# Drawout air circuit breaker, three poles, 2500 A

**Who and why**
- For builders of low-voltage switchboards. It switches and protects a main feeder, and must come out for service while the busbars stay live.
- 20,000 a year; factory cost about €1,400 complete.

**Ratings**
- 2500 A continuous, 690 V, 50 Hz; breaks 65 kA; impulse 12 kV; IEC 60947-2.
- At most 650 W lost at full current.
- 15,000 operations.
- Protection works without auxiliary supply.

**Operation**
- Closes within 80 ms of a command; ready to close again within 5 s on 230 V AC.
- Without supply: at most 8 hand strokes of 150 N.
- One command closes once. It can always be opened.

**Positions**
- Connected, test and disconnected: shown, held and lockable by padlock, with the door shut.
- Moved by a hand crank: at most 25 turns and 10 N m.
- Cannot be moved while closed, nor stay closed between positions.
- Live contacts are covered at test and disconnected. The breaker's frame is earthed in all three.
- At least 50 control connections, which make themselves at connected and test.

**Room and handling**
- Compartment 440 wide, 480 high, 550 mm deep, including terminals and earth bolt.
- The part taken out weighs at most 50 kg, for two people or a hoist.
- Indoors, up to 40 °C. Front IP20. Arc gas must not reach the operator.

**Must fit**
- Busbars 60 mm wide, lapping 80 mm, with two M12 bolts 20 and 60 mm from the bar's end.
- Phases 95 mm apart; supply and load rows 100 mm apart.
- Earth lug for M10.

## Design

**What the brief fixes**

The busbars set the skeleton: three poles 95 mm apart, each with two copper bars 60 wide, one 100 mm over the other. I make the bars 20 thick, so 2500 A runs at 2500/1200 = 2.1 A/mm². Three loads size the rest: the heat of 2500 A, a 65 kA fault that throws the breaker forward, and the closing stroke.

The contacts sit in the upper row, with the arc chutes above them. The two casings that hold them are 314 mm high. A mechanism under them would add its own 227 mm and break the 480 limit, so it stands in front, on two steel plates.

**What comes out, and what stays**

A steel cradle stays bolted to the busbars. Sliding contacts could ride on the breaker or stay in the cradle. Their 120 copper fingers weigh nearly 3 kg, which would eat into the 50 kg, so they stay. So do the two rails. The breaker hangs in their open slots by four grooved studs; with the rails drawn 250 mm out it lifts off by two grips, set over its estimated centre of mass.

**Holding the breaker in against a fault**

I estimate 9.8 kN of forward thrust at 65 kA, centred between the rows at 200 mm height. A screw pushing the breaker directly at floor level, 22 mm up, would leave a couple of 9.8 × 178/140 = 12.5 kN on studs 140 mm apart. Two slotted cams that take the breaker at 252 mm cut this to 9.8 × 52/140 = 3.6 kN. So the crank turns an M12 screw, a rack turns a cross shaft, and two links swing the cams.

When connected, the cranks stand 2° from dead centre. Each link then carries about 4.9 × 56/37.5 = 7.3 kN. It meets the crank at 2.25°, so its arm is 33 sin 2.25° = 1.3 mm, while friction at 0.1 in stud and journal is worth 1.5 mm. By that thin margin, to be tested, the thrust goes into the side plates and not back into the rack. The links are 4 mm thick and 262 long, and free-standing they would buckle at about 5 kN. I let them lean on the rail guides, 0.4 mm away. That saves room, but it is a weak spot to test. A buckled link would let a fault throw the breaker off live contacts, so before release the links must become 6 mm thick, good for 5 × (6/4)³ = 17 kN. This takes 2 mm beside each cheek, so the cradle's sides must move out by as much: 394 + 4 = 398 mm wide, of the 440 allowed. The cams will then take the breaker's two studs 12.4 mm out from the cheeks and bend them with 4900 × 12.4/242 = 251 MPa, so these studs must become S355. Their roots in the 3 mm cheeks are only 9.9 mm thick, and alone would see 4900 × 12.4/95 = 640 MPa. So the studs also need a wide flange against the cheek, and the sheet round it has to be worked out before release.

The rack moves 36.6 mm, or 21 turns at 1.75 mm. A sprung bar drops into one of its three notches, and a padlocked slide blocks that bar.

**Current path**

One thick moving contact would touch in few places, and repulsion grows with the square of the current in each. Eight fingers a pole share it. Each pivots 22 mm under its contact, with its braid joined on 16 to 32 mm below the pivot, so a fault current's force on tail and braid presses the contact on. The carrier swings 18°: 100 sin 18° = 31 mm, less 3 of wipe, leaves a gap of 28.

Beside the fingers' pin holes the copper narrows to about 8 × 6 × 13.6 = 650 mm² or 3.8 A/mm², and in their 7 mm tails, at the braids' welds, to 8 × 6 × 7 = 336 mm² or 7.4 A/mm². I accept that over so short a length, but the heating test must confirm it. Fixed contacts are silver-tin oxide and the tips silver-nickel, unlike so that they don't weld. Tungsten-copper tips on the two middle fingers part last and take the arc. Seventeen steel plates a pole split it; a filter cools the gas, and a laminate shield turns it to the rear.

**Closing energy**

Closing directly by motor fails on time. The stroke needs some 38 J, and in 80 ms that is 480 W, against 110 W from the motor. So a spring stores it. Its 7 mm wire gives 66 N/mm; squeezed by 35 mm and released to 8 it yields ½ × 66 × (35² − 8²) = 38 J. The motor recharges it over 240° at 60°/s, in 4 s. By hand a stroke gains 40°, which makes six. I estimate 14 N m at worst on the cam shaft, or 85 N on the handle, 165 mm from the shaft.

A drive cam lifts a toggle that turns the pole shaft. The toggle's support is a latch on a half-round shaft, so it folds wherever the cam stands: the breaker always opens. If it trips with the spring discharging, the latch is thrown on a buffer with an estimated 3.6 kN. At the 10 mm journals of the buffer's shaft this means 1800 × 27.7/98 = 510 MPa, so that shaft is quenched and tempered 42CrMo4, which yields at 900; fatigue at the step beside the journals has still to be worked out. A bought hydraulic damper slows the opening poles.

**Interlocks**

Closing pushes a rod into a notch on the floor with 3.75 mm of play each way. A feeler on a ramp trips the breaker 2.7 mm out of position, before the rod touches. A hook lever for the button, and a relay for the coil, make one command close once. A shutter falls 30 mm over windows 23 high, so it laps them by 7. A copper blade stays in sprung jaws through all three positions. Fourteen four-way terminals slide on shrouded tracks.

**Making 20,000 a year**

The cost aim pushes towards tools that form whole pieces. Three separate pole boxes, each in halves, would take six mouldings; two compression-moulded SMC casings hold all the poles. They want draft, cored partitions, and brass inserts for their screws. Plates, levers and most links are stamped, and their closer bearings are then reamed. One guide bar serves four places, and one mechanism plate both sides. The drive and charging cams and the latches are fine-blanked from 16MnCr5, case-hardened and ground. Special pins and studs are turned or cold headed, copper bars sawn, cluster frames die cast in aluminium, shutters routed from GPO-3, and the cover and the cradle's grips injection moulded.

I buy the gear motor, sensors, braids, bearings, damper, relay, switch and control terminals. The sensors include supply transformers, so the trip unit feeds itself.

**Assembly**

The racking drive goes on the floor first, then the sides round the cross shaft, then the rear wall with clusters and shutters. The breaker is built apart: poles into the rear casing, front casing, mechanism, motor, cheeks, trip unit, chutes, cover. It is pushed home on its rails, and the racking cams are dropped over its studs, which times them. Only then do the side grips go in, because the cam pivots' flanges pass through their places. Terminals, top plate and rail stops finish it.

**Check against the brief**

- Room: met when connected; 398 wide over the earth bolt with the thicker links, 432 high, 495 deep over the phase barriers. Missed by 5 mm when disconnected, at 555 deep, so the front must stand out through the door. Will your door have an opening for it?
- Part taken out: estimated 43 kg, to be weighed.
- Busbars and earth lug: met; 85 mm of pad is free for the 80 mm lap, its holes are 20 and 60 mm from the end, and the earth bolt is M10.
- 65 kA, 15,000 operations, closing in 80 ms, IP20, the gas's path and the rest of IEC 60947-2: to be tested.
- Impulse 12 kV: to be tested. I aim at 8 mm of clearance, less than the 14 that would spare the test.
- Loss: estimated 560 W, to be tested, as is the heating by 2500 A in air of 40 °C.
- Recharging: met by calculation, 4 s of the 5 allowed. By hand: six strokes of at most eight, met; 85 N to be tested. An undervoltage release would need its 230 V before the breaker could close. So it is an extra, left off unless ordered, and a breaker charged by hand also closes without supply. The model shows a breaker with this extra fitted.
- Crank: 21 turns, under the limit of 25, met. About 2.6 kN on the rack times 1.9 mm of thread and collar friction is 5 N m; I allow 8, to be tested.
- Shutters and earthing: met in the layout; the shutter laps by 7 mm, and at disconnected 32 mm of the earth blade is still in its jaws. Positions and padlock: met in the layout at connected and test, missed at disconnected. There the cams let the breaker be pulled out by hand, even padlocked, so a catch must be added that the padlock also locks. Moving while closed: missed to the letter, for a closed breaker gives about 2.7 mm before it trips, and from test outward no rod backs up the feeler. A closed breaker must also hold the rack's sprung bar in its notch, in all three positions; the linkage for this has to be worked out before release. Tripping between positions, single closing and opening at any time: provided, to be tested.
- Control connections: 56 where 50 are asked, met. Self-powered protection: provided, to be tested.
- Cost: not costed. Shared pieces, the two casings and stamped plates serve it.

The model still has the 4 mm links, the 394 mm width and the softer studs without flanges, and it lacks the catch at disconnected and the linkage by which a closed breaker holds the rack's sprung bar.

design.py (build123d, millimetres) builds the pieces and their assembly, and ends with product, the parts list, where each made piece names the folder of its shop programs. Its other words: bodies: what moves as one, the first standing still; joins: how the copies of a body hold; joints: a tree, each at 0 in the pose drawn; stops: copies that meet at the end of a range; loops: pins that close a linkage; couples: gears, screws, belts and cables; followers: pushed along until they touch; springs: their two ends; cables: drawn only; order: each copy with the way it comes from, and how far; show: about six seconds of the product at work; stands: false if it is held, hung or bolted down; mounted: what a wall, door or bench holds; along: threaded on before the wire is fixed; limbs: a latch, tab or flap that bends as part of its piece; yearly: how many are made in a year; spec: the ratings, loads, sizes and flows of such a product; drives: what moves each axis; tools: tool points with their payload; harnesses: wires and cables with their ends, holds and runs, cut to length. Part 1 of 7:

FILE: design.py
"""Drawout air circuit breaker, three poles, 2500 A. 

x is across, from the middle; y runs to the rear from the cradle's apron; z is up. A place in the side view is (y, z).
Flat levers lie in their own XY plane with the pivot at the origin; round pieces stand along their own Z."""

from collections import namedtuple
from math import acos, asin, atan2, copysign, cos, degrees, dist, pi, radians, sin, tan

from build123d import *


ADD, CUT = Mode.ADD, Mode.SUBTRACT
SIDES = (-1, 1)
LEFT, RIGHT, FRONT, REAR, UP, DOWN = (-1, 0, 0), (1, 0, 0), (0, -1, 0), (0, 1, 0), (0, 0, 1), (0, 0, -1)
O = (0, 0)
DRAFT, CORE_DRAFT = 0.6, 1
SLIDE_RELIEF = 0.25  # a face falls away so much where a mould's slide runs along it
TIGHT = 0.03  # interference of pressed studs
KNURL = 0.09  # a knurled shank's crests, over its hole
PLAY = 0.08  # clearance of pins and journals
HARD_PLAY = 0.12  # clearance in holes that stay as hardened
DOWEL_FIT = 0.02  # a dowel's hole is reamed so much under
INSERTS = {4: (5.6, 8), 5: (6.4, 9)}  # brass inserts in the thermosets: hole and length


def polar(centre, radius, angle):
    return centre[0] + radius * cos(radians(angle)), centre[1] + radius * sin(radians(angle))


def bearing(start, end):
    return degrees(atan2(end[1] - start[1], end[0] - start[0]))


def swung(point, centre, angle):
    return polar(centre, dist(centre, point), bearing(centre, point) + angle)


def seen_from(origin, point):
    return point[0] - origin[0], point[1] - origin[1], *point[2:]


def elbow(a, reach_a, b, reach_b, hand):
    """Where two links from a and b meet: left of the line a to b (hand 1) or right of it (-1)."""
    span = dist(a, b)
    return polar(a, reach_a, bearing(a, b) + hand * degrees(acos((reach_a**2 + span**2 - reach_b**2) / (2 * reach_a * span))))


# ---------------------------------------------------------------- cradle
HEIGHT = 431.5
SHEET, BEND = 3, 2.5
SIDE_IN = 168
SIDE_OUT = SIDE_IN + SHEET
SIDE_FRONT = -22
APRON_HALF, APRON_TOP = 188, 45.5
FLOOR_BOLTS = [(62, 18), (296, 18)]
EARTH = (107, 18)
FIXING_HOLES = [(s * 132.5, y) for s in SIDES for y in (75, 250)]
SPARE_HOLES = [(92, 410.5), (96, 362), (70.5, 310), (74, 259.5), (12, 259.5), (62, 222.5), (19, 167)]
WALL_FRONT, WALL_BACK, WALL_HALF, WALL_Z = 329, 356, 190.5, (4, 313)
WALL_WEB = 12
WALL_DIMPLES, WALL_DIMPLE_D = [(s * 180, z) for s in SIDES for z in (117, 210)], 10
EAR_OUT, EAR_HOLE_X, EARS_Z = 191, 182, [(4, 73.5), (242, 343)]
WALL_BOLTS_Z, WALL_PEGS_Z, SLING_HOLE_Z = (56.5, 274.5), (28.5, 303.5), 329
GRIP_AT, GRIP_FRAME, GRIP_HOLE, GRIP_BARB = (179, 372.5), (136, 65), (110, 56), (-4, 12)
TOP_Y, TOP_UNDER, TOP_T = (117, 281), 429, 1.5
TOP_BOLTS = [(y, 421.5) for y in (145, 240)]
TOP_SCREW_X, TOP_SCREWS_Y = 153.5, (123.5, 275)
SHIELD_STUDS, SHIELD_STUD_L = [(s * x, y) for x, y in ((137, 134), (47.5, 215), (137, 268)) for s in SIDES], 10  # beside and between the chutes
TERMINAL_RAIL_Y, BRACKET_SHEET, SPARE_SLOT = 119, 2.5, (107, 423.5)
BEAM_FRONT, BEAM_FACE, BEAM_Z = 114, 116.5, (387, 428.8)
BEAM_SCREWS = [(s * 130.5, 396) for s in SIDES]
MODULES, MODULE_PITCH, MODULE_UNDER, MODULE_SEAT, MODULE_BACK = 14, 11, 395.5, 424, 152
BANK_HALF, MODULE_FRONT, MODULE_FOOT = MODULES * MODULE_PITCH / 2, 40, 404.5

GUIDES_Z, GUIDE_W, GUIDE_H, GUIDE_Y, GROOVE = (85.5, 186), 14.5, 14, (-21, 328), 3
GUIDE_BOLTS_Y, GUIDE_END_BOLT_Y = (6, 112), 321
RAIL_IN, RAIL_T = 155.5, 4
RAIL_Z = (GUIDES_Z[0] + GUIDE_H / 2 - GROOVE, GUIDES_Z[1] - GUIDE_H / 2 + GROOVE - 0.3)
RAIL_FRONT, RAIL_PAD = -18, (235, 164)
RAIL_GRIP_Z, RAIL_GRIP_SCREWS = (99, 174.5), [(-8, 117), (-8, 157)]
DRAW, RACKED, TEST = 250, 60, 48  # travel: in all, to disconnected, to test
LIFT = 110  # off the drawn-out rails, whose slots let go of the breaker's studs after 24
STOP_Y, STOP_PIN, STOP_W, STOP_H = (-20, 47), (19, 95), 8, 6
STOP_SCREWS = [(STOP_W / 2, y) for y in (29, 41)]  # from the side plate
RAIL_PIN_D = 6
RAIL_PIN = (STOP_Y[1] + DRAW + RAIL_PIN_D / 2, 96.5)
LIFTING_GRIP = (150, 295)  # over the breaker's centre of mass

# ---------------------------------------------------------------- fascia and racking drive
DRIVE_Z = 22
FASCIA_HALF, FASCIA_TOP, FASCIA_Y, FASCIA_WALL, PAD_HALF, PAD_Y = 147.5, 45, -30, 2.5, 124, -40
FASCIA_SCREWS = [(-136, 26), (136, 17)]
CRANK_X, DIAL_X, PADLOCK_X, KEY_LOCKS_X, RELEASE_X = -100.5, -45, 30, (53.5, 76), 98.5
DIAL_STEP, DIAL_SOCKET, RELEASE_FACE_Y, RELEASE_STROKE, PADLOCK_STROKE = 52, (4.8, 11.5), -36, 8, 16
CRANK_GRIP_Y, CRANK_KNEES, CRANK_END, CRANK_PULL = (-47, 22), (34, 104), 202, 260
CRANK_D, CRANK_ARM, CRANK_KEY, SOCKET_DEPTH = 12, (11, 4), 8, 12
SCREW_Y, THREAD_FROM, ROD_D = (-32, 116), 57, 6
BRACKET_Y, BRACKET_T = 40, 4
LOCK_Y = BRACKET_Y + BRACKET_T + 0.2
LOCK_STUDS, LOCK_STROKE, LOCK_T = [(48, 13), (80, 13)], 3, 5
LOCK_POST = (50, 33)
PADLOCK_WINDOW = (LOCK_T + 1.5, 4.4)  # in the padlock slide's stem, for the lock bar's tongue
CROSS_SHAFT, CROSS_SHAFT_D, CROSS_CRANK, STUD_ACCESS = (216, 31), 25, 33, (216, 62)
RACKING_CAM, RACKING_X, RACKING_LINK_T = (249, 308), 153.4, 4
RELEASE_SWING = 14  # at disconnected the racking cams turn on so far, and lift their hooks off the studs
CAM_PIN = polar(RACKING_CAM, 42, 12)
CRANK_SET = bearing(CROSS_SHAFT, CAM_PIN) + 2  # connected, the cranks stand 2 degrees from dead centre with their links, so a short circuit's thrust can't turn them
CRANK_PIN = polar(CROSS_SHAFT, CROSS_CRANK, CRANK_SET)
LINK_STUD_D, LINK_BORE, LINK_EYE, PIVOT_FLANGE_D = 12, 14, 24, 40
FOLLOWER, SUPPORTS, STUD_D = (246, 252), [(60, 168), (200, 168)], 13.5
MODULE, TEETH, LEAD = 1.5, 28, 1.75
PITCH_R = MODULE * TEETH / 2
RACK_HALF, RACK_Y, RACK_Z = 15, (6, 228), (SHEET, CROSS_SHAFT[1] - PITCH_R + MODULE)
RACK_GAPS, RACK_NOTCH, RACK_BACKLASH = range(-10, 3), (2.7, LOCK_T + 0.4), 0.12
RACK_STUD_Y, NUT_Y, NUT_TOP = 160, (62, 78), 37
NUT_SCREWS, FORK_SCREWS = [(s * 10.5, sum(NUT_Y) / 2) for s in SIDES], [(s * 4, 33.5) for s in SIDES]


def rack_travel(out, further=0):
    """How far the rack has gone when the breaker is so far out, and the cams have turned so much further."""
    turn = bearing(RACKING_CAM, (FOLLOWER[0] - out, FOLLOWER[1])) - bearing(RACKING_CAM, FOLLOWER) - further
    pin = elbow(CROSS_SHAFT, CROSS_CRANK, swung(CAM_PIN, RACKING_CAM, turn), dist(CRANK_PIN, CAM_PIN), 1)
    return round(radians(bearing(CROSS_SHAFT, pin) % 360 - CRANK_SET) * PITCH_R, 1)


RACK_TEST, RACK_OUT = rack_travel(TEST), rack_travel(RACKED, RELEASE_SWING)
RACKING_TURN = RACK_OUT / LEAD * 360
NOTCHES_Y = [LOCK_Y + LOCK_T / 2 - travel for travel in (0, RACK_TEST, RACK_OUT)]
BLADE_Y = [NUT_Y[1] + 0.75 + travel for travel in (-6, 0, RACK_TEST, RACK_OUT, RACK_OUT + 3)]

# ---------------------------------------------------------------- main circuit, all
POLES_X = (-95, 0, 95)
BAR_W, BAR_T, LOWER_Z, UPPER_Z = 60, 20, 150, 250
BARS = [(x, z) for x in POLES_X for z in (LOWER_Z, UPPER_Z)]
BLADE_END, BLADE_LEAD, TERMINAL_Y = 299, 2, (311, WALL_BACK + 85)
CLUSTER_Y, CLUSTER_FINGERS, CLUSTER_PITCH, CLUSTER_BACK = 305, 10, 6.04, 20.4
COMB_T, COMB_HALF, COMB_RIDGE, COMB_SLOPE, COMB_SET = 0.8, 18.2, 61.4, 17, 9  # the comb springs' roof; free, it is bent so many degrees further
CLUSTER_PINS = [(15, 0), *[(0, s * z) for z in (12, 29.6) for s in SIDES]]  # through the terminal, under the fingers, over the combs
CLUSTER_SCREWS = [(s * 24, t * 30) for s in SIDES for t in SIDES]
SHUTTER_SEAT, SHUTTER_Y, SHUTTER_STROKE, SHUTTER_STUD = 281, 275.7, 30, [(3.55, 1), (6, 3.6), (10, 2)]
BARRIERS_X, BARRIER_Y, BARRIER_Z = (-47.5, 47.5), (WALL_BACK - 12, TERMINAL_Y[1] + 4), (110, 290)
SHUTTER_STUDS = [(s * 47.5, z) for s in SIDES for z in (188, 286)]
SHUTTER_ANCHORS, SHUTTER_PIN, SHUTTER_SCREWS_X = [(s * 137, 20) for s in SIDES], (SHUTTER_Y - 3, 205), (122, 131)
SHUTTER_HOOKS = [(s * 135, 112) for s in SIDES]
SHUTTER_ROLLER_X, SHUTTER_ROLLER_R, SHUTTER_ROLLER_W, SHUTTER_CREST, SHUTTER_SLOPE = 141.5, 6, 5, 292.3, 51  # the shutter falls between 22 out and test
CASING_HALF, CASING_Y, CASING_Z, CASING_WALL = 142.5, (110, 185, 262), (58, 372), 12
CHAMBER_HALF, CHAMBER_FLOOR, SENSOR_Y = 41, 120, 234
TIE_BAR_Y, TIE_BAR_Z, TIE_BAR_SCREWS = (40, 80), (49, 59), [(48, 54), (72, 54)]
TIE_RODS = [(s * 47.5, z) for z in (72, 195, 335) for s in SIDES]
CHEEK_SCREWS = [(y, z) for y in (116, 256) for z in (100, 220, 292)]
TONGUES = [(s * x, *zs) for s in SIDES for x, zs in ((47.5, (82, 368)), (139.2, (64, 368)))]
SLEEVED_RODS, SLEEVE_D, TIE_HOLE, SPIGOT_D = TIE_RODS[2:], 7, 7.2, 10.2  # these pass between the arc chambers
EARTH_BLADE_Y, EARTH_BLADE_Z, EARTH_BLADE_STUDS = (96, 200), (47.5, 76), [(y, 68.5) for y in (106, 134, 162)]
EARTH_JAW, JAW_T, JAW_W, JAW_FINGERS, JAW_SLOT = (-CASING_HALF - 1.5 * SHEET, 133), 1.5, 72, 7, 1.5  # the jaws stand on the floor, about the middle of the blade
JAW_ROOT, JAW_CROWN, JAW_LIP, JAW_TOE, JAW_SET = 4, 47.5, (2.8, 6), 24, 2.5  # free, a jaw leans in so many degrees further
JAW_STUDS, JAW_CLAMP = [(16, s * 12) for s in SIDES], (16, 5)
SENSOR_SCREWS = [(s * 22, 22) for s in SIDES]
BLOCK_L, BLOCK_H, BLOCK_SCREW_X, BLOCK_GRIP = 16, 18, 18, 6
BLOCKS = [(SENSOR_Y - CASING_WALL, LOWER_Z - 19), (CASING_Y[2] - CASING_WALL, UPPER_Z - 19)]  # middle of the face that seats
CONTACT_Y, CONTACT_T, TIP_T, LOWER_START = 215, 2.5, 2, BLOCKS[0][0] - BLOCK_L
RUNNER_SCREWS = [(s * 11, 241) for s in SIDES]
FINGERS, FINGER_T, FINGER_PLAY, FINGER_ROCK, FINGER_PIN_D, PARTITION = 8, 6, 0.2, 8, 8, 3
PAIR_SLOT = 2 * FINGER_T + 3 * FINGER_PLAY  # the fingers stand in pairs between the carrier's partitions
PAIRS_X = [(k - 1.5) * (PAIR_SLOT + PARTITION) for k in range(FINGERS // 2)]
FINGERS_X, FINGER_SPRINGS_X = ([x + s * pitch / 2 for x in PAIRS_X for s in SIDES] for pitch in (FINGER_T + FINGER_PLAY, 7.2))
ARCING_X, FINGERS_HALF = FINGERS_X[3:5], PAIRS_X[-1] + PAIR_SLOT / 2
CARRIER = (CASING_Y[1], LOWER_Z)
CARRIER_HALF, LEG_T, FINGER_PIN_HALF, BAFFLE_HALF, CARRIER_PIN_HALF = 32, 5, 35, 39.8, 14.5
BRAID_END, BRAID_LAP = 18, (14, 46, 62)  # a braid's pressed end: its depth, and on the finger the face, foot and shoulder of its lap
FINGER_PIN, CARRIER_PIN, LEG_SCREWS, FINGER_SPRINGS = (19, 78), (-18, 76), (62, 84), (96, 104)  # from the carrier's pivot, when closed
SPRING_FLOOR, FINGER_SPRING_L, HOOD_R, HOOD_END = -3, 18, 116, 103
FINGER_BACK = SPRING_FLOOR + FINGER_SPRING_L
FINGER_GUIDE_Y, FINGER_GUIDE_Z, FINGER_GUIDE_T, FINGER_GUIDE_STROKE = (1, 31), 110.5, 2, 5.3
GUIDE_SPRING_X, GUIDE_SPRING_Y = 21, (FINGER_GUIDE_Y[0] - FINGER_GUIDE_STROKE, 6)
SEAL_LEAN, SEAL_SWEEP = -44, 85  # the lean of the gas seal's lip on the closed carrier; radius of the casing's face that it runs along
BUFFER_X, BUFFER_Z, BUFFER_SIZE, BUFFER_T, OVERSWING = 26.2, 84, (8, 32), 6, 3.5  # behind the carrier; the pole shaft swings so far past open into them
RUNNER_FACE = CONTACT_Y + 1.5 + CONTACT_T
CHUTE_Y, CHUTE_FOOT, CHUTE_HALF, ARC_PLATES, ARC_PLATE_T = 186, 285, 36, 17, 2.5
ARC_FAN = [(6.1 * k, 50, -0.9 * k) for k in range(-(ARC_PLATES // 2), ARC_PLATES // 2 + 1)]  # place and lean of each plate
ARC_TABS, FRONT_RUNNER, FILTER_T, ARC_SCREWS_Y = (-18, 18), (-58.5, 50, 0), 3, (116, 256)
ARC_SCREWS, ARC_COVER_H, ARC_SCREW_SEAT, PLENUM = [(s * 28, y) for y in ARC_SCREWS_Y for s in SIDES], 13.5, 8, 5.5

# ---------------------------------------------------------------- mechanism: but for handle, buttons and flags
FRAME_IN, FRAME_T, FRAME_TOP = 36, 4, 274
FRAME_OUT = FRAME_IN + FRAME_T
SPACERS = [(68, 268), (-26, 268), (-16, 86)]
CAM_SHAFT, POLE_SHAFT, LATCH_SHAFT, FLAG_SHAFT = (32, 127), (92, 262), (44, 208), (-10, 200.5)
TRIP_SHAFT, CLOSE_SHAFT, PROP, ROCKER = (10, 262), (-12, 262), (2, 172), (78, 185)
LOBE, LOBE_T, LOBE_OPEN, POLE_SWING, STOP_LEVER, SWITCH_LEVER = 32, 4, -85, 55, 225, 125
MAIN_LINK, LATCH_LINK, POLE_LINK_HALF = 100, 70, 8
CAM_BEARING, TRIP_BEARING, HOUSING_D = (22, 16, 12), (15, 10, 4), 28  # outside, bore and width: HK1612 and 6700
HOUSING_FIT, BALL_BEARING_FIT = 0.06, 0.01  # interference of the needle bearing's housing and of the ball bearing in the plate
CAM_HEX, CAM_HEX_HALF, CAM_FLATS, CAM_TANG, CAM_JOURNAL = 19, FRAME_OUT - CAM_BEARING[2] - 0.2, (16, 12), (80, 90), 15.97
DRIVE_CAM_T, WHEEL_T, CHARGING_CAM_X, WHEEL_X, LEVER_T = 7.7, 6, 19, FRAME_OUT + 1, 5
KNEE_LOW, KNEE_HIGH, KNEE_ROLLER, KNEE_PLAY, POCKET_PLAY = 28, 52, 10, 0.05, 0.7
DWELL_R = KNEE_HIGH - KNEE_ROLLER - KNEE_PLAY
RISE_FROM, RISE_TO, DISCHARGED, OVER_CENTRE = 16, 96, 120, 8  # angles of the cam shaft from charged
CAM_EASE, CAM_SKEW = 0.2, 0.5  # the charging cams: the part of a flank that eases in or out, and how much flatter it is where the spring is stiff
PROP_DRAW, HELD_BACK = 1, 0.5  # while the breaker is closed the prop's stud is drawn back so far, and the cam shaft stops so many degrees short
LATCH_SWING, RELEASE_TURN, RELEASE_BITE = 41.5, 20, 16
OVERTRAVEL = 1.5  # the trip latch resets so many degrees past its shaft, which is 1.7 at its edge
LATCH_YIELD = 17.5  # the trip latch swings so far before the knee rolls off the cam
ROCKER_ROLLER, ROCKER_PIN, ROCKER_TIP, ROCKER_SWING, ROCKER_X, ROCKER_T = (80.5, 124), (95, 83), (30, 184), 15, 27, 6
ROLLER_R, ROLLER_BORE, ROLLER_W, ROLLER_RACE, ROLLER_SHANK = 9.5, 10, 9.8, 9.97, 9  # needle support roller RSTO6, and its stud
CLOSING_SPRING_Y, ANCHORS_Y, GUIDE_STROKE, GUIDE_SLOT = (113, 199), (208, 222), 28, (6.3, 13.3)
RATCHET_R, RATCHET_ROOT, RATCHET_PITCH, RATCHET_GAP = 36, 32.5, 10, (50, 110)
DRIVING_PAWL, HOLDING_PAWL, HANDLE_SWING = 57, 199.5, 46
LAST_TOOTH = DRIVING_PAWL + HANDLE_SWING + 1  # the last stroke leaves the cam shaft one degree from the prop
LATCH_SPAN, RETURN_SPAN, POST_D, POST_L = 26, 50, 4, 5.8  # the small pulling springs: from post to post, and a post's neck
LEVER_STAND = LEVER_T + 0.3  # a lever's outer face, from its plate
PAWL_PIVOT, PAWL_HOOK, PAWL_LIFT = (40.5, -21.5), (50, -13), 15  # from the cam shaft, with the pawl's tip at angle 0
PAWL_POST = (PAWL_HOOK[0], PAWL_HOOK[1] + LATCH_SPAN)
HANDLE_X, HANDLE_W, HANDLE_PLATE_T = 52.5, 21, 5
HANDLE_STOP, HANDLE_HOOK = polar(CAM_SHAFT, 46, -70), polar(CAM_SHAFT, 54, 14)
HANDLE_SCREWS = [polar(O, 20, a) for a in (0, 120, 240)]
HANDLE_ANCHOR = polar(HANDLE_HOOK, RETURN_SPAN, -74)
PROP_HOOK, LOCK_HOOK = (0, 205), (LOCK_POST[0] + LATCH_SPAN, LOCK_POST[1])
PROP_POST, PROP_STUD, PROP_PIVOT_D = (PROP_HOOK[0] + LATCH_SPAN, PROP_HOOK[1]), (-2, 230), 12
LATCH_REST, LATCH_ANCHOR = (SPACERS[0][0] - 6, SPACERS[0][1] - 6), (57, 263)
LATCH_POST = polar(LATCH_ANCHOR, RETURN_SPAN, 237)
OPENING_ANCHOR, OPENING_X, HOOK_GROOVE, STOP_LOBE_X = (8, 226), 28.5, (6, 2.4), FRAME_OUT + 1
STOP_PIN_AT = polar(POLE_SHAFT, LOBE, STOP_LEVER)
CATCH_GUIDE = polar(STOP_PIN_AT, 36, bearing(STOP_PIN_AT, PROP_STUD))
DAMPER_X, DAMPER_WAY, DAMPER_LEVER_T, STRIKER, STRIKER_R = 52, 136, 6, polar(O, 44, -6), 8  # the damper lever's nose, from the stop pin's line
DAMPER_D, DAMPER_L, DAMPER_CAP, DAMPER_STROKE, DAMPER_TRAVEL, DAMPER_NUT = 14, 70, (12, 8), 12, 11, (17, 5)
DAMPER_MOUTH, DAMPER_LUG = DAMPER_CAP[1] + DAMPER_STROKE - DAMPER_TRAVEL, (14, 24)  # along the damper, from its cap's face
FLAG_R, FLAG_X, FLAG_PIN, LOBE_FLAG_PIN = 32, (10.5, 42.5), polar(FLAG_SHAFT, 32, 104), polar(O, 17, -32)
FLAG_WEB, FLAG_JOURNAL, FLAG_HUB = (13.6, 16.6), 10, 14.5
LATCH_BUFFER = (28, 11.6, 18)  # outside, bore and length; it is stretched over its shaft
FLAG_TAIL, FLAG_TAIL_TIP, FLAG_SWING = polar(O, 70, -49.5), 2, 24  # the charge flag's tail when charged, and how far the flag cam lifts it
FLAG_CAM_X, FLAG_CAM_R, FLAG_CAM_DWELL = FLAG_WEB[0] + 0.2, 22, (169.5, 435)  # the dwell ends 4 degrees past dead centre, and as far before the prop
FLAG_DRIVE = swung((POLE_SHAFT[0] + LOBE_FLAG_PIN[0], POLE_SHAFT[1] + LOBE_FLAG_PIN[1]), POLE_SHAFT, LOBE_OPEN)
BUTTON_X, BUTTON_Z, BUTTON_SIZE, BUTTON_FACE, BUTTON_STROKE = 25.5, 244, (28, 24.5), -49, 5.2
BUTTON_PLATE_Y, SHELF_SCREW_X, BUTTON_SCREW_X = SPACERS[1][0] - 6 - SHEET, 8, 20
COIL_Z, COIL_L, COIL_POLE, COIL_STROKE, COIL_SCREW_X, YOKE_T, WINDING_R = 293, 42, 12, 9, 7, 2.5, 10.5
TRIP_BAR_Y, TRIP_BAR_END, TRIP_BAR_SCREWS_X = (TRIP_SHAFT[0] - 6, TRIP_SHAFT[0] - 4), -137, (-57, -112)
TRIP_FLATS_X, CLOSING_LEVER_Y, RELEASE_PIN_X = [(-120, -48), (-31, -20)], (CLOSE_SHAFT[0] - 2, CLOSE_SHAFT[0] + 2), 11
COILS = [(-BUTTON_X, TRIP_BAR_Y[1] + 6), (BUTTON_X, CLOSING_LEVER_Y[1] + 6)]  # shunt trip and closing: x, and y of the yoke's face
COIL_BASE, COIL_SCREW_Z, COIL_SPRING_L, PLUNGER_HEAD_T = COIL_Z - FRAME_TOP - SHEET, 28, 16, 2
PLUNGER_END = COIL_L + COIL_SPRING_L + PLUNGER_HEAD_T
RESET_ROD_END, RESET_THREAD = PLUNGER_END - 6, 4.5
UNDERVOLTAGE_X, SWITCH_X, MAGNET_T, POLE_SHOE_T = -70, 119, 3, 3
RELEASE_FACE = TRIP_BAR_Y[1] + 0.3 + PLUNGER_END - COIL_STROKE  # undervoltage release and actuator: y of the yoke's face, which looks to the rear
CLOSING_LEVER_X, CLOSING_LEVER_T, CLOSING_CRANK_X, CLOSING_CRANK_T, LEVER_SPACER_L = 21.3, 6, 9.7, 8, 7.4
PUMP_X, PUMP_PIVOT, PUMP_PIN, PUMP_LIFT = CLOSING_LEVER_X - 0.2 - SHEET, (30, 246), (CLOSE_SHAFT[0], 236), 12
PUMP_POST = polar(ROCKER_TIP, RETURN_SPAN, 108)
BLOCKING_X, BLOCKING_D, BLOCKING_WAY, BLOCKING_TIP, HORN_D = PUMP_X + 1.2, 3, -52, 10.5, 4  # the pin in the trip shaft that lifts the anti-pump lever's horn
HORN = polar(polar(TRIP_SHAFT, 8.8, BLOCKING_WAY), (BLOCKING_D + HORN_D) / 2 + 0.3, BLOCKING_WAY + 90)
FEELER_PIVOT, FEELER, FEELER_TIP, FEELER_STOP, FEELER_SWING = (100, 215), (64, 198.5), (30, 254.7), (78, 217), 7
RAMP_Y, RAMP_T, RAMP_TOP, RAMP_SCREWS = (5, 65), 2, 7.1, [(4, y) for y in (19, 51)]  # on the upper left guide
RAMP_HUMPS, RAMP_SLOPES = [(0.3, TEST - 2), (TEST + 0.7, RACKED - 1.5)], (40, 65)  # the breaker's travel at each hump's feet; rear and front flank
SWITCH_TIP = polar(POLE_SHAFT, LOBE, SWITCH_LEVER)
INTERLOCK, INTERLOCK_STROKE, INTERLOCK_FOOT, INTERLOCK_LEVER = (-119, 73), 9, 46.5, 195
INTERLOCK_TOP = polar(POLE_SHAFT, LOBE, INTERLOCK_LEVER + POLE_SWING)[1] - 9 + INTERLOCK_STROKE
INTERLOCK_SEAT, INTERLOCK_SCREWS = INTERLOCK_TOP - 3 - COIL_SPRING_L, [(INTERLOCK[0] - 9, z) for z in (186, 196)]
INTERLOCK_CAP = INTERLOCK_SEAT + INTERLOCK_STROKE + 0.1
MOTOR_X, MOTOR_SCREWS = (84, 131), [(78.8, z) for z in (145, 195)]  # a key reaches both between handle and motor, which then slides off its tang inside the cheek


def lobe_pin(turn):
    return polar(POLE_SHAFT, LOBE, LOBE_OPEN + turn)


KNEE_OPEN = elbow(CAM_SHAFT, KNEE_LOW, lobe_pin(0), MAIN_LINK, -1)
KNEE_CLOSED = elbow(CAM_SHAFT, KNEE_HIGH, lobe_pin(POLE_SWING), MAIN_LINK, -1)
LATCHED_PIN = elbow(KNEE_OPEN, LATCH_LINK, KNEE_CLOSED, LATCH_LINK, 1)  # while the trip latch leans on its shaft
LATCH_PIN = swung(LATCHED_PIN, LATCH_SHAFT, -OVERTRAVEL)
KNEE = elbow(LATCH_PIN, LATCH_LINK, lobe_pin(0), MAIN_LINK, -1)
POLE_LINK = dist(seen_from(CARRIER, lobe_pin(POLE_SWING)), CARRIER_PIN)
LINK_PIN = elbow(CARRIER, dist(O, CARRIER_PIN), lobe_pin(0), POLE_LINK, -1)
CARRIER_OPEN = bearing(CARRIER, LINK_PIN) - bearing(O, CARRIER_PIN)


def on_carrier(point):
    """Where a point of the open carrier lies."""
    return polar(CARRIER, dist(O, point), bearing(O, point) + CARRIER_OPEN)


# ---------------------------------------------------------------- cover and trip unit
COVER_WALL, COVER_Y, COVER_HALF, COVER_Z = 3, (10, 20, 92), 157.3, (51.3, 394.5)
NOSE_Y, NOSE_HALF, NOSE_Z, PANEL_Y, PANEL_Z = -47, 142.6, (71.4, 329.6), -50, (171, 269)
COVER_SCREWS = [(s * x, z) for x, z in ((136, 63.5), (143, 337)) for s in SIDES]
SLOT_X, SLOT_Z = (51, 75.5), (74.5, 306)
WINDOW_SIZE = (27.5, 14)
RESET = (-99, 299)
UNIT_X, UNIT_Z, UNIT_FACE, UNIT_SIZE, UNIT_Y = -96.7, 179.3, (50.5, 174.5), (60, 186), (-43.7, -37, 0)
UNIT_POSTS = [(-134, 130), (-134, 235), (-59.5, 180)]
UNIT_SCREWS = [(UNIT_X + s * 21, UNIT_Z + t * 74) for s in SIDES for t in SIDES]
DISPLAY_Z, DISPLAY_SIZE, BOARD_T, FLAP_T = 220.5, (35, 45), 1.6, 1.6
KEY_ROWS_Z, KEY_SIZE, KEY_RISE = (170.7, 182.3), 9, 0.5
KEYS = [(UNIT_X + k * 15.2, z) for k in (-1, 0, 1) for z in KEY_ROWS_Z]
MEMBRANE_HALF, MEMBRANE_Z, MEMBRANE_T = 24, (159.5, 252), 0.3
KEY_SWITCH_H, TEST_KEY_H = 8.5, 6.6
FAULT_LAMPS = [(-112, 144.5), (-97, 128), (-82.5, 111), (-112, 110.5)]  # long delay, short delay, instantaneous, earth
SENSOR_SOCKET, SERVICE_SOCKET = (UNIT_X, 153), (UNIT_X, 97)
TEST_KEY, SEAL_LUG, FLAP_FOOT, FLAP_HINGE = (-82.7, 122), (-83, 145.5), 99.5, (NOSE_Y + FLAP_T, 156.8)
FLAP_CATCH_Z, FLAP_CATCH_W, FLAP_CATCH_T, FLAP_LEDGE, FLAP_BARB, FLAP_CATCH_BEND = 102.5, 5, 0.8, 4.2, 0.35, 8.5
RELEASES = [(UNDERVOLTAGE_X, COIL_Z), RESET]  # undervoltage release and trip actuator
RELEASE_SCREWS = [(x + s * COIL_SCREW_X, z) for x, z in RELEASES for s in SIDES]
SWITCH_SCREWS = [(SWITCH_X + s * 8, 347) for s in SIDES]
CONTACT_BLOCK_SCREWS = [(s * 83, 360) for s in SIDES]
RECTIFIERS, RECTIFIER_T, RECTIFIER_BLADE = [(x, 329) for x in (-21, 21, UNDERVOLTAGE_X)], 11, 8.3  # the shunt coil's rectifier, and two economisers
BRIDGE_AC, BRIDGE_DC = [(-1, 1), (1, -1)], [(-1, -1), (1, 1)]  # the rectifier's corners, seen from the front
BLOCK_UNDER, BLOCK_ROWS_Y = 366, (54, 62, 70, 78)
TRACK_SLOT, TRACK_FLOOR, WIPER_FIN, WIPER_FIN_Y = 3, 386, 2, (51, 61)  # the contact block's slots, and the control terminals' fins in them
BLOCK_COLUMNS_X = [(k + 0.5) * MODULE_PITCH - BANK_HALF for k in range(MODULES)]
SWITCH_TERMINALS, SENSOR_LEAD = [(52 + 6 * k, z) for z in (316, 331) for k in range(6)], (3, -27)
RELAY, RELAY_SIZE, RELAY_DEPTH, RELAY_PITCH = (72, 316), (32, 24), 22, 6  # the anti-pump relay
RELAY_SCREWS = [(RELAY[0], RELAY[1] + s * 18) for s in SIDES]
ACCESSORY_SCREWS = RELEASE_SCREWS + RELAY_SCREWS + SWITCH_SCREWS + CONTACT_BLOCK_SCREWS + INTERLOCK_SCREWS


# ================================================================ sketches and features
def outline(*corners):
    """A polygon; a corner's third number is its radius."""
    with BuildSketch() as sketch:
        Polygon(*[c[:2] for c in corners], align=None)
        for radius in sorted({c[2] for c in corners if len(c) > 2}):
            fillet([v for v in sketch.vertices() if any(c[2:] == (radius,) and dist(c[:2], (v.X, v.Y)) < 1e-6 for c in corners)], radius)
    return sketch.sketch


def rect(u0, u1, v0, v1, radius=0):
    return pad(((u0 + u1) / 2, (v0 + v1) / 2), abs(u1 - u0), abs(v1 - v0), radius)


def pad(centre, width, height, radius=0, lean=0):
    with BuildSketch() as sketch:
        with Locations(centre):
            RectangleRounded(width, height, radius, lean) if radius else Rectangle(width, height, lean)
    return sketch.sketch


def disc(centre, diameter):
    with BuildSketch() as sketch:
        with Locations(centre):
            Circle(diameter / 2)
    return sketch.sketch


def hexagon(across_flats, radius=0):
    with BuildSketch() as sketch:
        RegularPolygon(across_flats / 2, 6, major_radius=False)
        if radius:
            fillet(sketch.vertices(), radius)
    return sketch.sketch


def two_flats(diameter, across_flats):
    with BuildSketch() as sketch:
        Circle(diameter / 2)
        Rectangle(diameter, across_flats, mode=Mode.INTERSECT)
    return sketch.sketch


def arm(a, width_a, b, width_b=None):
    """Two round ends and their tangents: a link, a lever or a slot."""
    ra, rb, way = width_a / 2, (width_b or width_a) / 2, bearing(a, b)
    side = degrees(acos((ra - rb) / dist(a, b)))
    with BuildSketch() as sketch:
        with BuildLine():
            ThreePointArc(polar(a, ra, way + side), polar(a, ra, way + 180), polar(a, ra, way - side))
            ThreePointArc(polar(b, rb, way - side), polar(b, rb, way), polar(b, rb, way + side))
            for s in SIDES:
                Line(polar(a, ra, way + s * side), polar(b, rb, way + s * side))
        make_face()
    return sketch.sketch


def sector(inner, outer, start, end, centre=O):
    with BuildSketch() as sketch:
        with BuildLine():
            for radius in (inner, outer):
                CenterArc(centre, radius, start, end - start)
            for angle in (start, end):
                Line(polar(centre, inner, angle), polar(centre, outer, angle))
        make_face()
    return sketch.sketch


def bent(thickness, radius, *path):
    """The section of a strip that is bent along this middle line, with that inside radius."""
    left, right = [], []
    for k, point in enumerate(path):
        before = bearing(path[k - 1], point) if k else bearing(point, path[1])
        turn = (bearing(point, path[k + 1]) - before + 180) % 360 - 180 if 0 < k < len(path) - 1 else 0
        for s, edge in ((1, left), (-1, right)):
            corner = polar(point, thickness / 2 / cos(radians(turn / 2)), before + turn / 2 + s * 90)
            edge.append((*corner, radius + thickness * (s * turn < 0)) if turn else corner)
    return outline(*left, *right[::-1])


def prism(sketches, axis, start, end, mode=ADD, draft=0, blend=0):
    """Extrudes a sketch, or a list of them, along an axis; with draft it narrows toward the end, and blend rounds that end's edges.
    Across X a sketch is (y, z), across Y (x, z), across Z (x, y)."""
    plane = {"X": Plane.YZ, "Y": Plane.XZ, "Z": Plane.XY}[axis].offset(-start if axis == "Y" else start)
    way = Vector({"X": RIGHT, "Y": REAR, "Z": UP}[axis]) * (end - start)
    solids = [Solid.extrude(plane * sketch.face(), way) for sketch in (sketches if isinstance(sketches, list) else [sketches])]
    if draft:
        neutral = Plane(plane.origin, z_dir=way)
        solids = [s.draft([f for f in s.faces() if abs(f.normal_at().dot(neutral.z_dir)) < 0.5], neutral, draft) for s in solids]
    if blend:
        solids = [s.fillet(blend, s.faces().sort_by(Axis(plane.origin, way))[-1].edges()) for s in solids]
    add(solids, mode=mode)


def drafted(sketches, axis, start, end, mode=ADD, blend=0):
    prism(sketches, axis, start, end, mode, DRAFT, blend)


def holes(centres, diameter, axis, start, end):
    prism([disc(centre, diameter) for centre in centres], axis, start, end, CUT)


def blank(thickness, *sketches, mode=ADD):
    prism(list(sketches), "Z", 0, thickness, mode)


def pierce(thickness, *sketches):
    blank(thickness, *sketches, mode=CUT)


def sharp_corners(builder):
    """The corners of a sketch that aren't rounded yet."""
    ends = [(edge @ end, edge % end) for edge in builder.edges() for end in (0, 1)]
    return [corner for corner in builder.vertices() if Vector.cross(*[way for point, way in ends if (point - corner.center()).length < 1e-4]).length > 0.2]


def inside_corners(builder, edges=None):
    """The sharp inside corners among these edges, or among the upright edges of a flat piece."""
    corners, faces = [], [(face, set(face.edges())) for face in builder.faces()]
    for edge in edges or builder.edges().filter_by(Axis.Z):
        normals = [face.normal_at(edge @ 0.5) for face, rim in faces if edge in rim]
        if len(normals) == 2 and normals[0].dot(normals[1]) < 0.95 and builder.part.is_inside(edge @ 0.5 + (normals[0] - normals[1]) * 0.05):
            corners.append(edge)
    return corners


def blend_roots(builder, radius):
    """Rounds all the inside corners that the piece has so far."""
    fillet(inside_corners(builder, builder.edges()), radius)


def spin(*profile, mode=ADD):
    """Revolves (radius, z) corners about Z."""
    revolve(Plane.XZ * outline(*profile), Axis.Z, mode=mode)


def stepped(*steps, start=0, edge=0.3):
    """A turned piece along Z: (diameter, length) for each step, with both ends chamfered."""
    profile, z = [], start
    for diameter, length in steps:
        profile += [(diameter / 2, z), (diameter / 2, z + length)]
        z += length
    first, last = profile[0][0], profile[-1][0]
    spin((0, start), (first - edge, start), (first, start + edge), *profile[1:-1], (last, z - edge), (last - edge, z), (0, z))


def centre_hole(z, way):
    spin((0, z), (1.5, z), (0, z + 1.5 * way), mode=CUT)


# ================================================================ cradle
def make_side_plate_right():
    root = WALL_FRONT - SHEET - BEND
    (low0, low1), (high0, high1) = EARS_Z
    notch = (RAIL_GRIP_Z[0] - 1.5, RAIL_GRIP_Z[1] + 1.5)
    with BuildPart() as part:
        prism(outline((20, 0), (root - 3, 0), (root - 3, low0), (root, low0), (root, low1), (root - 2, low1), (root - 2, low1 + 3), (WALL_FRONT, low1 + 3),
                      (WALL_FRONT, high0 - 3), (root - 2, high0 - 3), (root - 2, high0), (root, high0), (root, high1), (282, high1, 3), (282, HEIGHT, 2),
                      (68, HEIGHT, 2), (40, 387, 2), (SIDE_FRONT, 387, 24), (SIDE_FRONT, notch[1], 1.5), (-8, notch[1], 1.5), (-8, notch[0], 1.5),
                      (SIDE_FRONT, notch[0], 3), (SIDE_FRONT, APRON_TOP + 0.3, 5), (7, APRON_TOP + 0.3, 1.5), (7, SHEET + 0.3), (20, SHEET + 0.3)), "X", SIDE_IN, SIDE_OUT)
        middle = SIDE_IN + SHEET / 2
        for z0, z1 in EARS_Z:
            prism(bent(SHEET, BEND, (middle, root - 1), (middle, WALL_FRONT - SHEET / 2), (EAR_OUT, WALL_FRONT - SHEET / 2)), "Z", z0, z1)
        for heights, diameter in (((*WALL_BOLTS_Z, WALL_PEGS_Z[1], SLING_HOLE_Z), 9), (WALL_PEGS_Z[:1], 8)):  # the lower peg locates the wall
            holes([(EAR_HOLE_X, z) for z in heights], diameter, "Y", root, WALL_FRONT)
        prism(pad(GRIP_AT, *GRIP_HOLE, 2), "X", SIDE_IN, SIDE_OUT, CUT)
        prism(pad(SPARE_SLOT, 3.2, 7), "X", SIDE_IN, SIDE_OUT, CUT)
        for centres, diameter in (([*TOP_BOLTS, *FLOOR_BOLTS, *[(GUIDE_END_BOLT_Y, z) for z in GUIDES_Z]], 5.5),
                                  ([RAIL_PAD, *[(y, z) for y in GUIDE_BOLTS_Y for z in GUIDES_Z]], 6.6), ([RACKING_CAM], 8.4), ([EARTH], 10.5),
                                  ([CROSS_SHAFT], 20), ([STUD_ACCESS], 18), (SPARE_HOLES, 3.3), ([STOP_PIN], 2.5 - DOWEL_FIT)):
            holes(centres, diameter, "X", SIDE_IN, SIDE_OUT)
    return part.part


def make_side_plate_left():
    return mirror(make_side_plate_right(), Plane.YZ)


def make_floor():
    """The floor, with its apron and four flanges folded up."""
    half, flat = SHEET / 2, SIDE_IN - SHEET - BEND
    with BuildPart() as part:
        prism(bent(SHEET, BEND, (half, 8), (half, half), (18, half)), "X", -APRON_HALF, APRON_HALF)
        prism(outline((-APRON_HALF, 8), (APRON_HALF, 8), (APRON_HALF, APRON_TOP, 4), (-APRON_HALF, APRON_TOP, 4)), "Y", 0, SHEET)
        blank(SHEET, rect(2 - flat, flat - 2, 18, 322))
        for s in SIDES:
            for y0, y1 in ((24, 196), (236, 316)):
                prism(bent(SHEET, BEND, (s * (flat - 3), half), (s * (SIDE_IN - half), half), (s * (SIDE_IN - half), 32)), "Y", y0, y1)
            prism(rect(s * 177.5, s * 182, 10, 41), "Y", 0, SHEET, CUT)
        holes(FLOOR_BOLTS, 5, "X", -SIDE_IN, SIDE_IN)
        holes([EARTH], 10.5, "X", -SIDE_IN, SIDE_IN)
        holes(FIXING_HOLES, 11, "Z", 0, SHEET)
        holes([(0, RACK_STUD_Y), *[(EARTH_JAW[0] + x, EARTH_JAW[1] + y) for x, y in JAW_STUDS]], 6, "Z", 0, SHEET)
        holes(FASCIA_SCREWS, 5, "Y", 0, SHEET)
        for x, diameter in ((CRANK_X, 17.3), (DIAL_X, ROD_D + 0.3), (0, 16.3), (RELEASE_X, 10.3)):
            holes([(x, DRIVE_Z)], diameter, "Y", 0, SHEET)
        prism(pad((PADLOCK_X, DRIVE_Z), 5.4, 10.4), "Y", 0, SHEET, CUT)
    return part.part


def make_guide():
    """Grooved above and below, so that one bar serves in all four places. The origin is on its bolted face."""
    groove = SIDE_IN - RAIL_IN - RAIL_T / 2
    with BuildPart() as part:
        prism(rect(0, GUIDE_W, -GUIDE_H / 2, GUIDE_H / 2), "Y", *GUIDE_Y)
        for s in SIDES:
            prism(pad((groove, s * GUIDE_H / 2), RAIL_T + 0.4, 2 * GROOVE), "Y", *GUIDE_Y, CUT)
        holes([(y, 0) for y in GUIDE_BOLTS_Y], 6, "X", 0, GUIDE_W)
        holes([(GUIDE_END_BOLT_Y, 0)], 5, "X", 0, GUIDE_W)
        holes(RAMP_SCREWS, 3, "Z", -GUIDE_H / 2, GUIDE_H / 2)
        holes(STOP_SCREWS, 4.1, "Z", -GUIDE_H / 2, GUIDE_H / 2)
    return part.part


def make_trip_ramp():
    """Its two humps lift the position feeler between connected, test and disconnected. The breaker trips 2.7 out of connected,
    while the clusters still lie wholly on the blades and the interlock rod is still over its notch"""
    rising, falling = ((RAMP_TOP - RAMP_T) / tan(radians(slope)) for slope in RAMP_SLOPES)
    with BuildPart() as part:
        for rear, front in [(FEELER[0] - start, FEELER[0] - end) for start, end in RAMP_HUMPS]:
            prism(outline((front, RAMP_T), (front + falling, RAMP_TOP, 0.8), (rear - rising, RAMP_TOP, 0.8), (rear, RAMP_T)), "X", 0, GUIDE_W)
        drafted(rect(GUIDE_W - 4.5, GUIDE_W - 1.5, *RAMP_Y), "Z", RAMP_T, RAMP_TOP, Mode.INTERSECT)
        blank(RAMP_T, rect(0.5, GUIDE_W - 0.5, RAMP_Y[0] - 1, RAMP_Y[1] + 1, 1))
        holes(RAMP_SCREWS, 3.2, "Z", 0, RAMP_T)
    return part.part


def make_rail():
    with BuildPart() as part:
        blank(RAIL_T, rect(RAIL_FRONT, WALL_FRONT, *RAIL_Z, 3))
        pierce(RAIL_T, *[arm((y, z + 0.15), STUD_D + 0.3, (y, z + 30)) for y, z in SUPPORTS])
        pierce(RAIL_T, disc(RAIL_PIN, RAIL_PIN_D - DOWEL_FIT), *[disc(p, 3.2) for p in RAIL_GRIP_SCREWS])
    return part.part


def make_rail_stop():
    """Lies on the lower guide, where a dowel locates it and two screws from below hold it. Z = 0 is the guide's top."""
    with BuildPart() as part:
        prism(rect(0, STOP_W, 0, STOP_H), "Y", *STOP_Y)
        holes([(STOP_PIN[0], STOP_PIN[1] - GUIDES_Z[0] - GUIDE_H / 2)], 2.5 - DOWEL_FIT, "X", 0, STOP_W)
        holes(STOP_SCREWS, 4, "Z", 0, STOP_H)
    return part.part


def make_rail_pad():
    """Steadies the rail sideways beside the racking link."""
    with BuildPart() as part:
        stepped((16, 8.2), edge=1)
        pierce(8.2, disc(O, 6))
    return part.part


def make_rail_grip_right():
    seat, (z0, z1) = RAIL_IN + RAIL_T, RAIL_GRIP_Z
    with BuildPart() as part:
        drafted(rect(155, 179, z0, z1, 1), "Y", RAIL_FRONT, SIDE_FRONT)
        prism(outline((seat, RAIL_FRONT), (180, RAIL_FRONT - SLIDE_RELIEF), (180, RAIL_FRONT)), "Z", z0, z1, CUT)
        for y, z in RAIL_GRIP_SCREWS:
            half = [(RAIL_FRONT - 1, 7), (RAIL_FRONT + 0.1, 1.3, 0.8), (y - 4, 1.3, 2), (y - 2, 3.2, 2), (y + 3.2, 3.2, 3)]
            drafted(outline(*[(c[0], z - c[1], *c[2:]) for c in half], *[(c[0], z + c[1], *c[2:]) for c in half[::-1]]), "X", seat, SIDE_IN - 0.5)
        holes(RAIL_GRIP_SCREWS, 2.3, "X", seat, SIDE_IN)
        holes([(SIDE_FRONT - 0.2, 149.5 + 3 * k) for k in range(6)], 1.4, "X", 154, 180)
    return part.part


def make_rail_grip_left():
    return mirror(make_rail_grip_right(), Plane.YZ)


def grip_cup(wall, rim, mode=ADD):
    """The side grip's recess with its sloping floor, this far inside its outer skin."""
    half, high = GRIP_HOLE[0] / 2 - 0.1, GRIP_HOLE[1] / 2 - 0.1
    with BuildPart() as cup:
        drafted(pad(O, 2 * (half - wall), 2 * (high - wall)), "Z", rim, wall - 23)
        prism(outline((-high, 1.4 * wall - 4), (22 - high, 1.4 * wall - 26), (-high, 1.4 * wall - 26)), "X", -half, half, CUT)
        fillet([edge for edge in cup.edges().filter_by(Axis.X) if edge.center().Z < rim - 1], 5.5 - wall)
        ends = cup.faces().filter_by(lambda face: abs(face.normal_at().X) > 0.9)
        fillet([edge for edge in ends.edges() if edge.center().Z < rim - 0.5], 3.5 - wall)
    add(cup.part, mode=mode)


def make_side_grip():
    """A recessed lifting grip. Z = 0 is the side plate's outer face."""
    half = GRIP_HOLE[0] / 2 - 0.1
    with BuildPart() as part:
        grip_cup(0, 0)
        prism(pad(O, *GRIP_FRAME, 3), "Z", 0, 2.5, draft=5)
        grip_cup(2.3, 2.5, CUT)
        for s in SIDES:  # barbs behind the plate
            prism(outline((s * (half - 1), -SHEET - 0.05), (s * (half + 0.7), -SHEET - 0.05), (s * (half - 1), -11)), "Y", *GRIP_BARB)
            prism(outline((s * half, 0), (s * GRIP_FRAME[0] / 2, SLIDE_RELIEF), (s * GRIP_FRAME[0] / 2, 0)), "Y", *GRIP_BARB, CUT)
    return part.part

def make_top_bracket_right():
    t = BRACKET_SHEET
    with BuildPart() as part:
        prism(bent(t, 2, (146, TOP_UNDER - t / 2), (SIDE_IN - t / 2, TOP_UNDER - t / 2), (SIDE_IN - t / 2, 411)), "Y", TERMINAL_RAIL_Y, TOP_Y[1])
        holes(TOP_BOLTS, 5, "X", SIDE_IN - t, SIDE_IN)
        holes([(TOP_SCREW_X, y) for y in TOP_SCREWS_Y], 3, "Z", TOP_UNDER - t, TOP_UNDER)
    return part.part


def make_top_bracket_left():
    return mirror(make_top_bracket_right(), Plane.YZ)


def make_top_plate():
    with BuildPart() as part:
        blank(TOP_T, rect(0.5 - SIDE_IN, SIDE_IN - 0.5, *TOP_Y, 1))
        pierce(TOP_T, rect(-BANK_HALF - 2, BANK_HALF + 2, 100, MODULE_BACK + 1, 1), *[disc((s * TOP_SCREW_X, y), 3.4) for s in SIDES for y in TOP_SCREWS_Y])
    return part.part


def make_arc_shield():
    """Keeps the chutes' gas off the top plate, on whose weld studs it is bolted."""
    with BuildPart() as part:
        blank(SHEET, rect(-145, 145, TERMINAL_RAIL_Y + SHEET, TOP_Y[1] - 1, 3))
        pierce(SHEET, rect(-BANK_HALF - 2, BANK_HALF + 2, 100, MODULE_BACK + 7, 4), *[arm((x - 0.4, y), 6, (x + 0.4, y)) for x, y in SHIELD_STUDS])
    return part.part


def make_terminal_rail():
    """A flat bar behind the terminal beam, welded between the top brackets."""
    half = SIDE_IN - BRACKET_SHEET
    with BuildPart() as part:
        blank(SHEET, rect(-half, half, BEAM_Z[0], MODULE_SEAT))
        pierce(SHEET, *[disc(p, 4) for p in BEAM_SCREWS])
    return part.part


def beam_pockets(mode):
    """In the terminal beam's back; each runs on under its screw"""
    foot, x = BEAM_Z[0] + 2, BEAM_SCREWS[1][0]
    corners = [(BANK_HALF + 1, foot), (161, foot), (161, 395), (x + 11.5, 395), (x + 7, 391.2), (x - 7, 391.2), (x - 11.5, 395), (BANK_HALF + 1, 395)]
    drafted([outline(*[(s * u, z, 1) for u, z in corners]) for s in SIDES], "Y", TERMINAL_RAIL_Y, BEAM_FACE + 0.6, mode, blend=0.7)


def make_terminal_beam():
    """A framed panel with end walls, and a gusset on each side of the control terminals."""
    half, wall, (z0, z1) = 165, 2.5, BEAM_Z
    with BuildPart() as part:
        drafted(rect(-half, half, z0, z1), "Y", TERMINAL_RAIL_Y, 100)
        drafted(rect(wall - half, half - wall, z0 - 5, z1 + 5), "Y", 100, BEAM_FRONT, CUT, blend=1)
        for s, (x, z) in zip(SIDES, BEAM_SCREWS):
            drafted(rect(s * (BANK_HALF + 4), s * (half - 4), 397, 425.3, 1.5), "Y", BEAM_FRONT, BEAM_FACE, CUT, blend=1)
            with BuildPart():
                prism(outline((BEAM_FACE + 1, MODULE_UNDER), (95, MODULE_UNDER + 0.5), (95, 397.5), (108, 411, 2), (108, z1 - 1.2), (BEAM_FACE + 1, z1 - 1)), "X", s * BANK_HALF, s * half)
                drafted(rect(-BANK_HALF - 3.2, BANK_HALF + 3.2, z0, z1), "Y", BEAM_FACE + 1, 89, Mode.INTERSECT)
            drafted(arm((x - 5, z), 13, (x + 5, z)), "Y", BEAM_FACE + 1, BEAM_FRONT - 0.5)
            drafted(arm((x - 4, z), 8.6, (x + 4, z)), "Y", BEAM_FRONT - 0.5, BEAM_FACE, CUT)
            drafted(arm((x - 4, z), 4.6, (x + 4, z)), "Y", BEAM_FACE, TERMINAL_RAIL_Y, CUT)
        beam_pockets(CUT)
        drafted(rect(-BANK_HALF - 0.35, BANK_HALF + 0.35, z0 - 5, z1 + 5), "Y", 88, BEAM_FACE, CUT)
        prism(rect(-BANK_HALF - 0.02, BANK_HALF + 0.02, MODULE_SEAT - 0.25, z1 + 5), "Y", BEAM_FACE, TERMINAL_RAIL_Y, CUT)
    return part.part


def make_control_terminal():
    """A bought four-way screw terminal; it hooks over the terminal rail and under the top plate. Its four wipers lie between three fins, out of a finger's reach."""
    half, behind = MODULE_PITCH / 2 - 0.03, TERMINAL_RAIL_Y + SHEET + 0.3
    rows = [(43, 409), (55, 415), (68, 420.5), (81, 426)]
    with BuildPart() as part:
        prism(outline((MODULE_FRONT, MODULE_UNDER), (MODULE_FRONT, MODULE_FOOT), (45, 412.5), (83, 429.5), (MODULE_BACK, 429.5), (MODULE_BACK, TOP_UNDER), (MODULE_BACK + 6, TOP_UNDER), (MODULE_BACK + 6, 425),
                      (MODULE_BACK, 412), (behind, 412), (behind, MODULE_SEAT), (BEAM_FACE, MODULE_SEAT), (BEAM_FACE, MODULE_UNDER)), "X", -half, half)
        for y, z in rows[1:]:
            prism(outline((y - 16, z - 2.5), (y - 1, z - 2.5), (y + 2, z + 5), (y - 16, z + 5)), "X", 0.6 - half, half - 0.6, CUT)
        for y, z in rows:
            holes([(0, z)], 4, "Y", y - 4, y + 10)
        fins = [(-half, WIPER_FIN / 2 - half), (-WIPER_FIN / 2, WIPER_FIN / 2), (half - WIPER_FIN / 2, half)]
        prism([rect(*fin, *WIPER_FIN_Y) for fin in fins], "Z", TRACK_FLOOR + 0.5, MODULE_UNDER)
    return part.part


def make_marker_strip():
    """One band along the feet of all control terminals."""
    with BuildPart() as part:
        prism(rect(-BANK_HALF, BANK_HALF, MODULE_UNDER, MODULE_FOOT), "Y", MODULE_FRONT, MODULE_FRONT - 0.5)
    return part.part
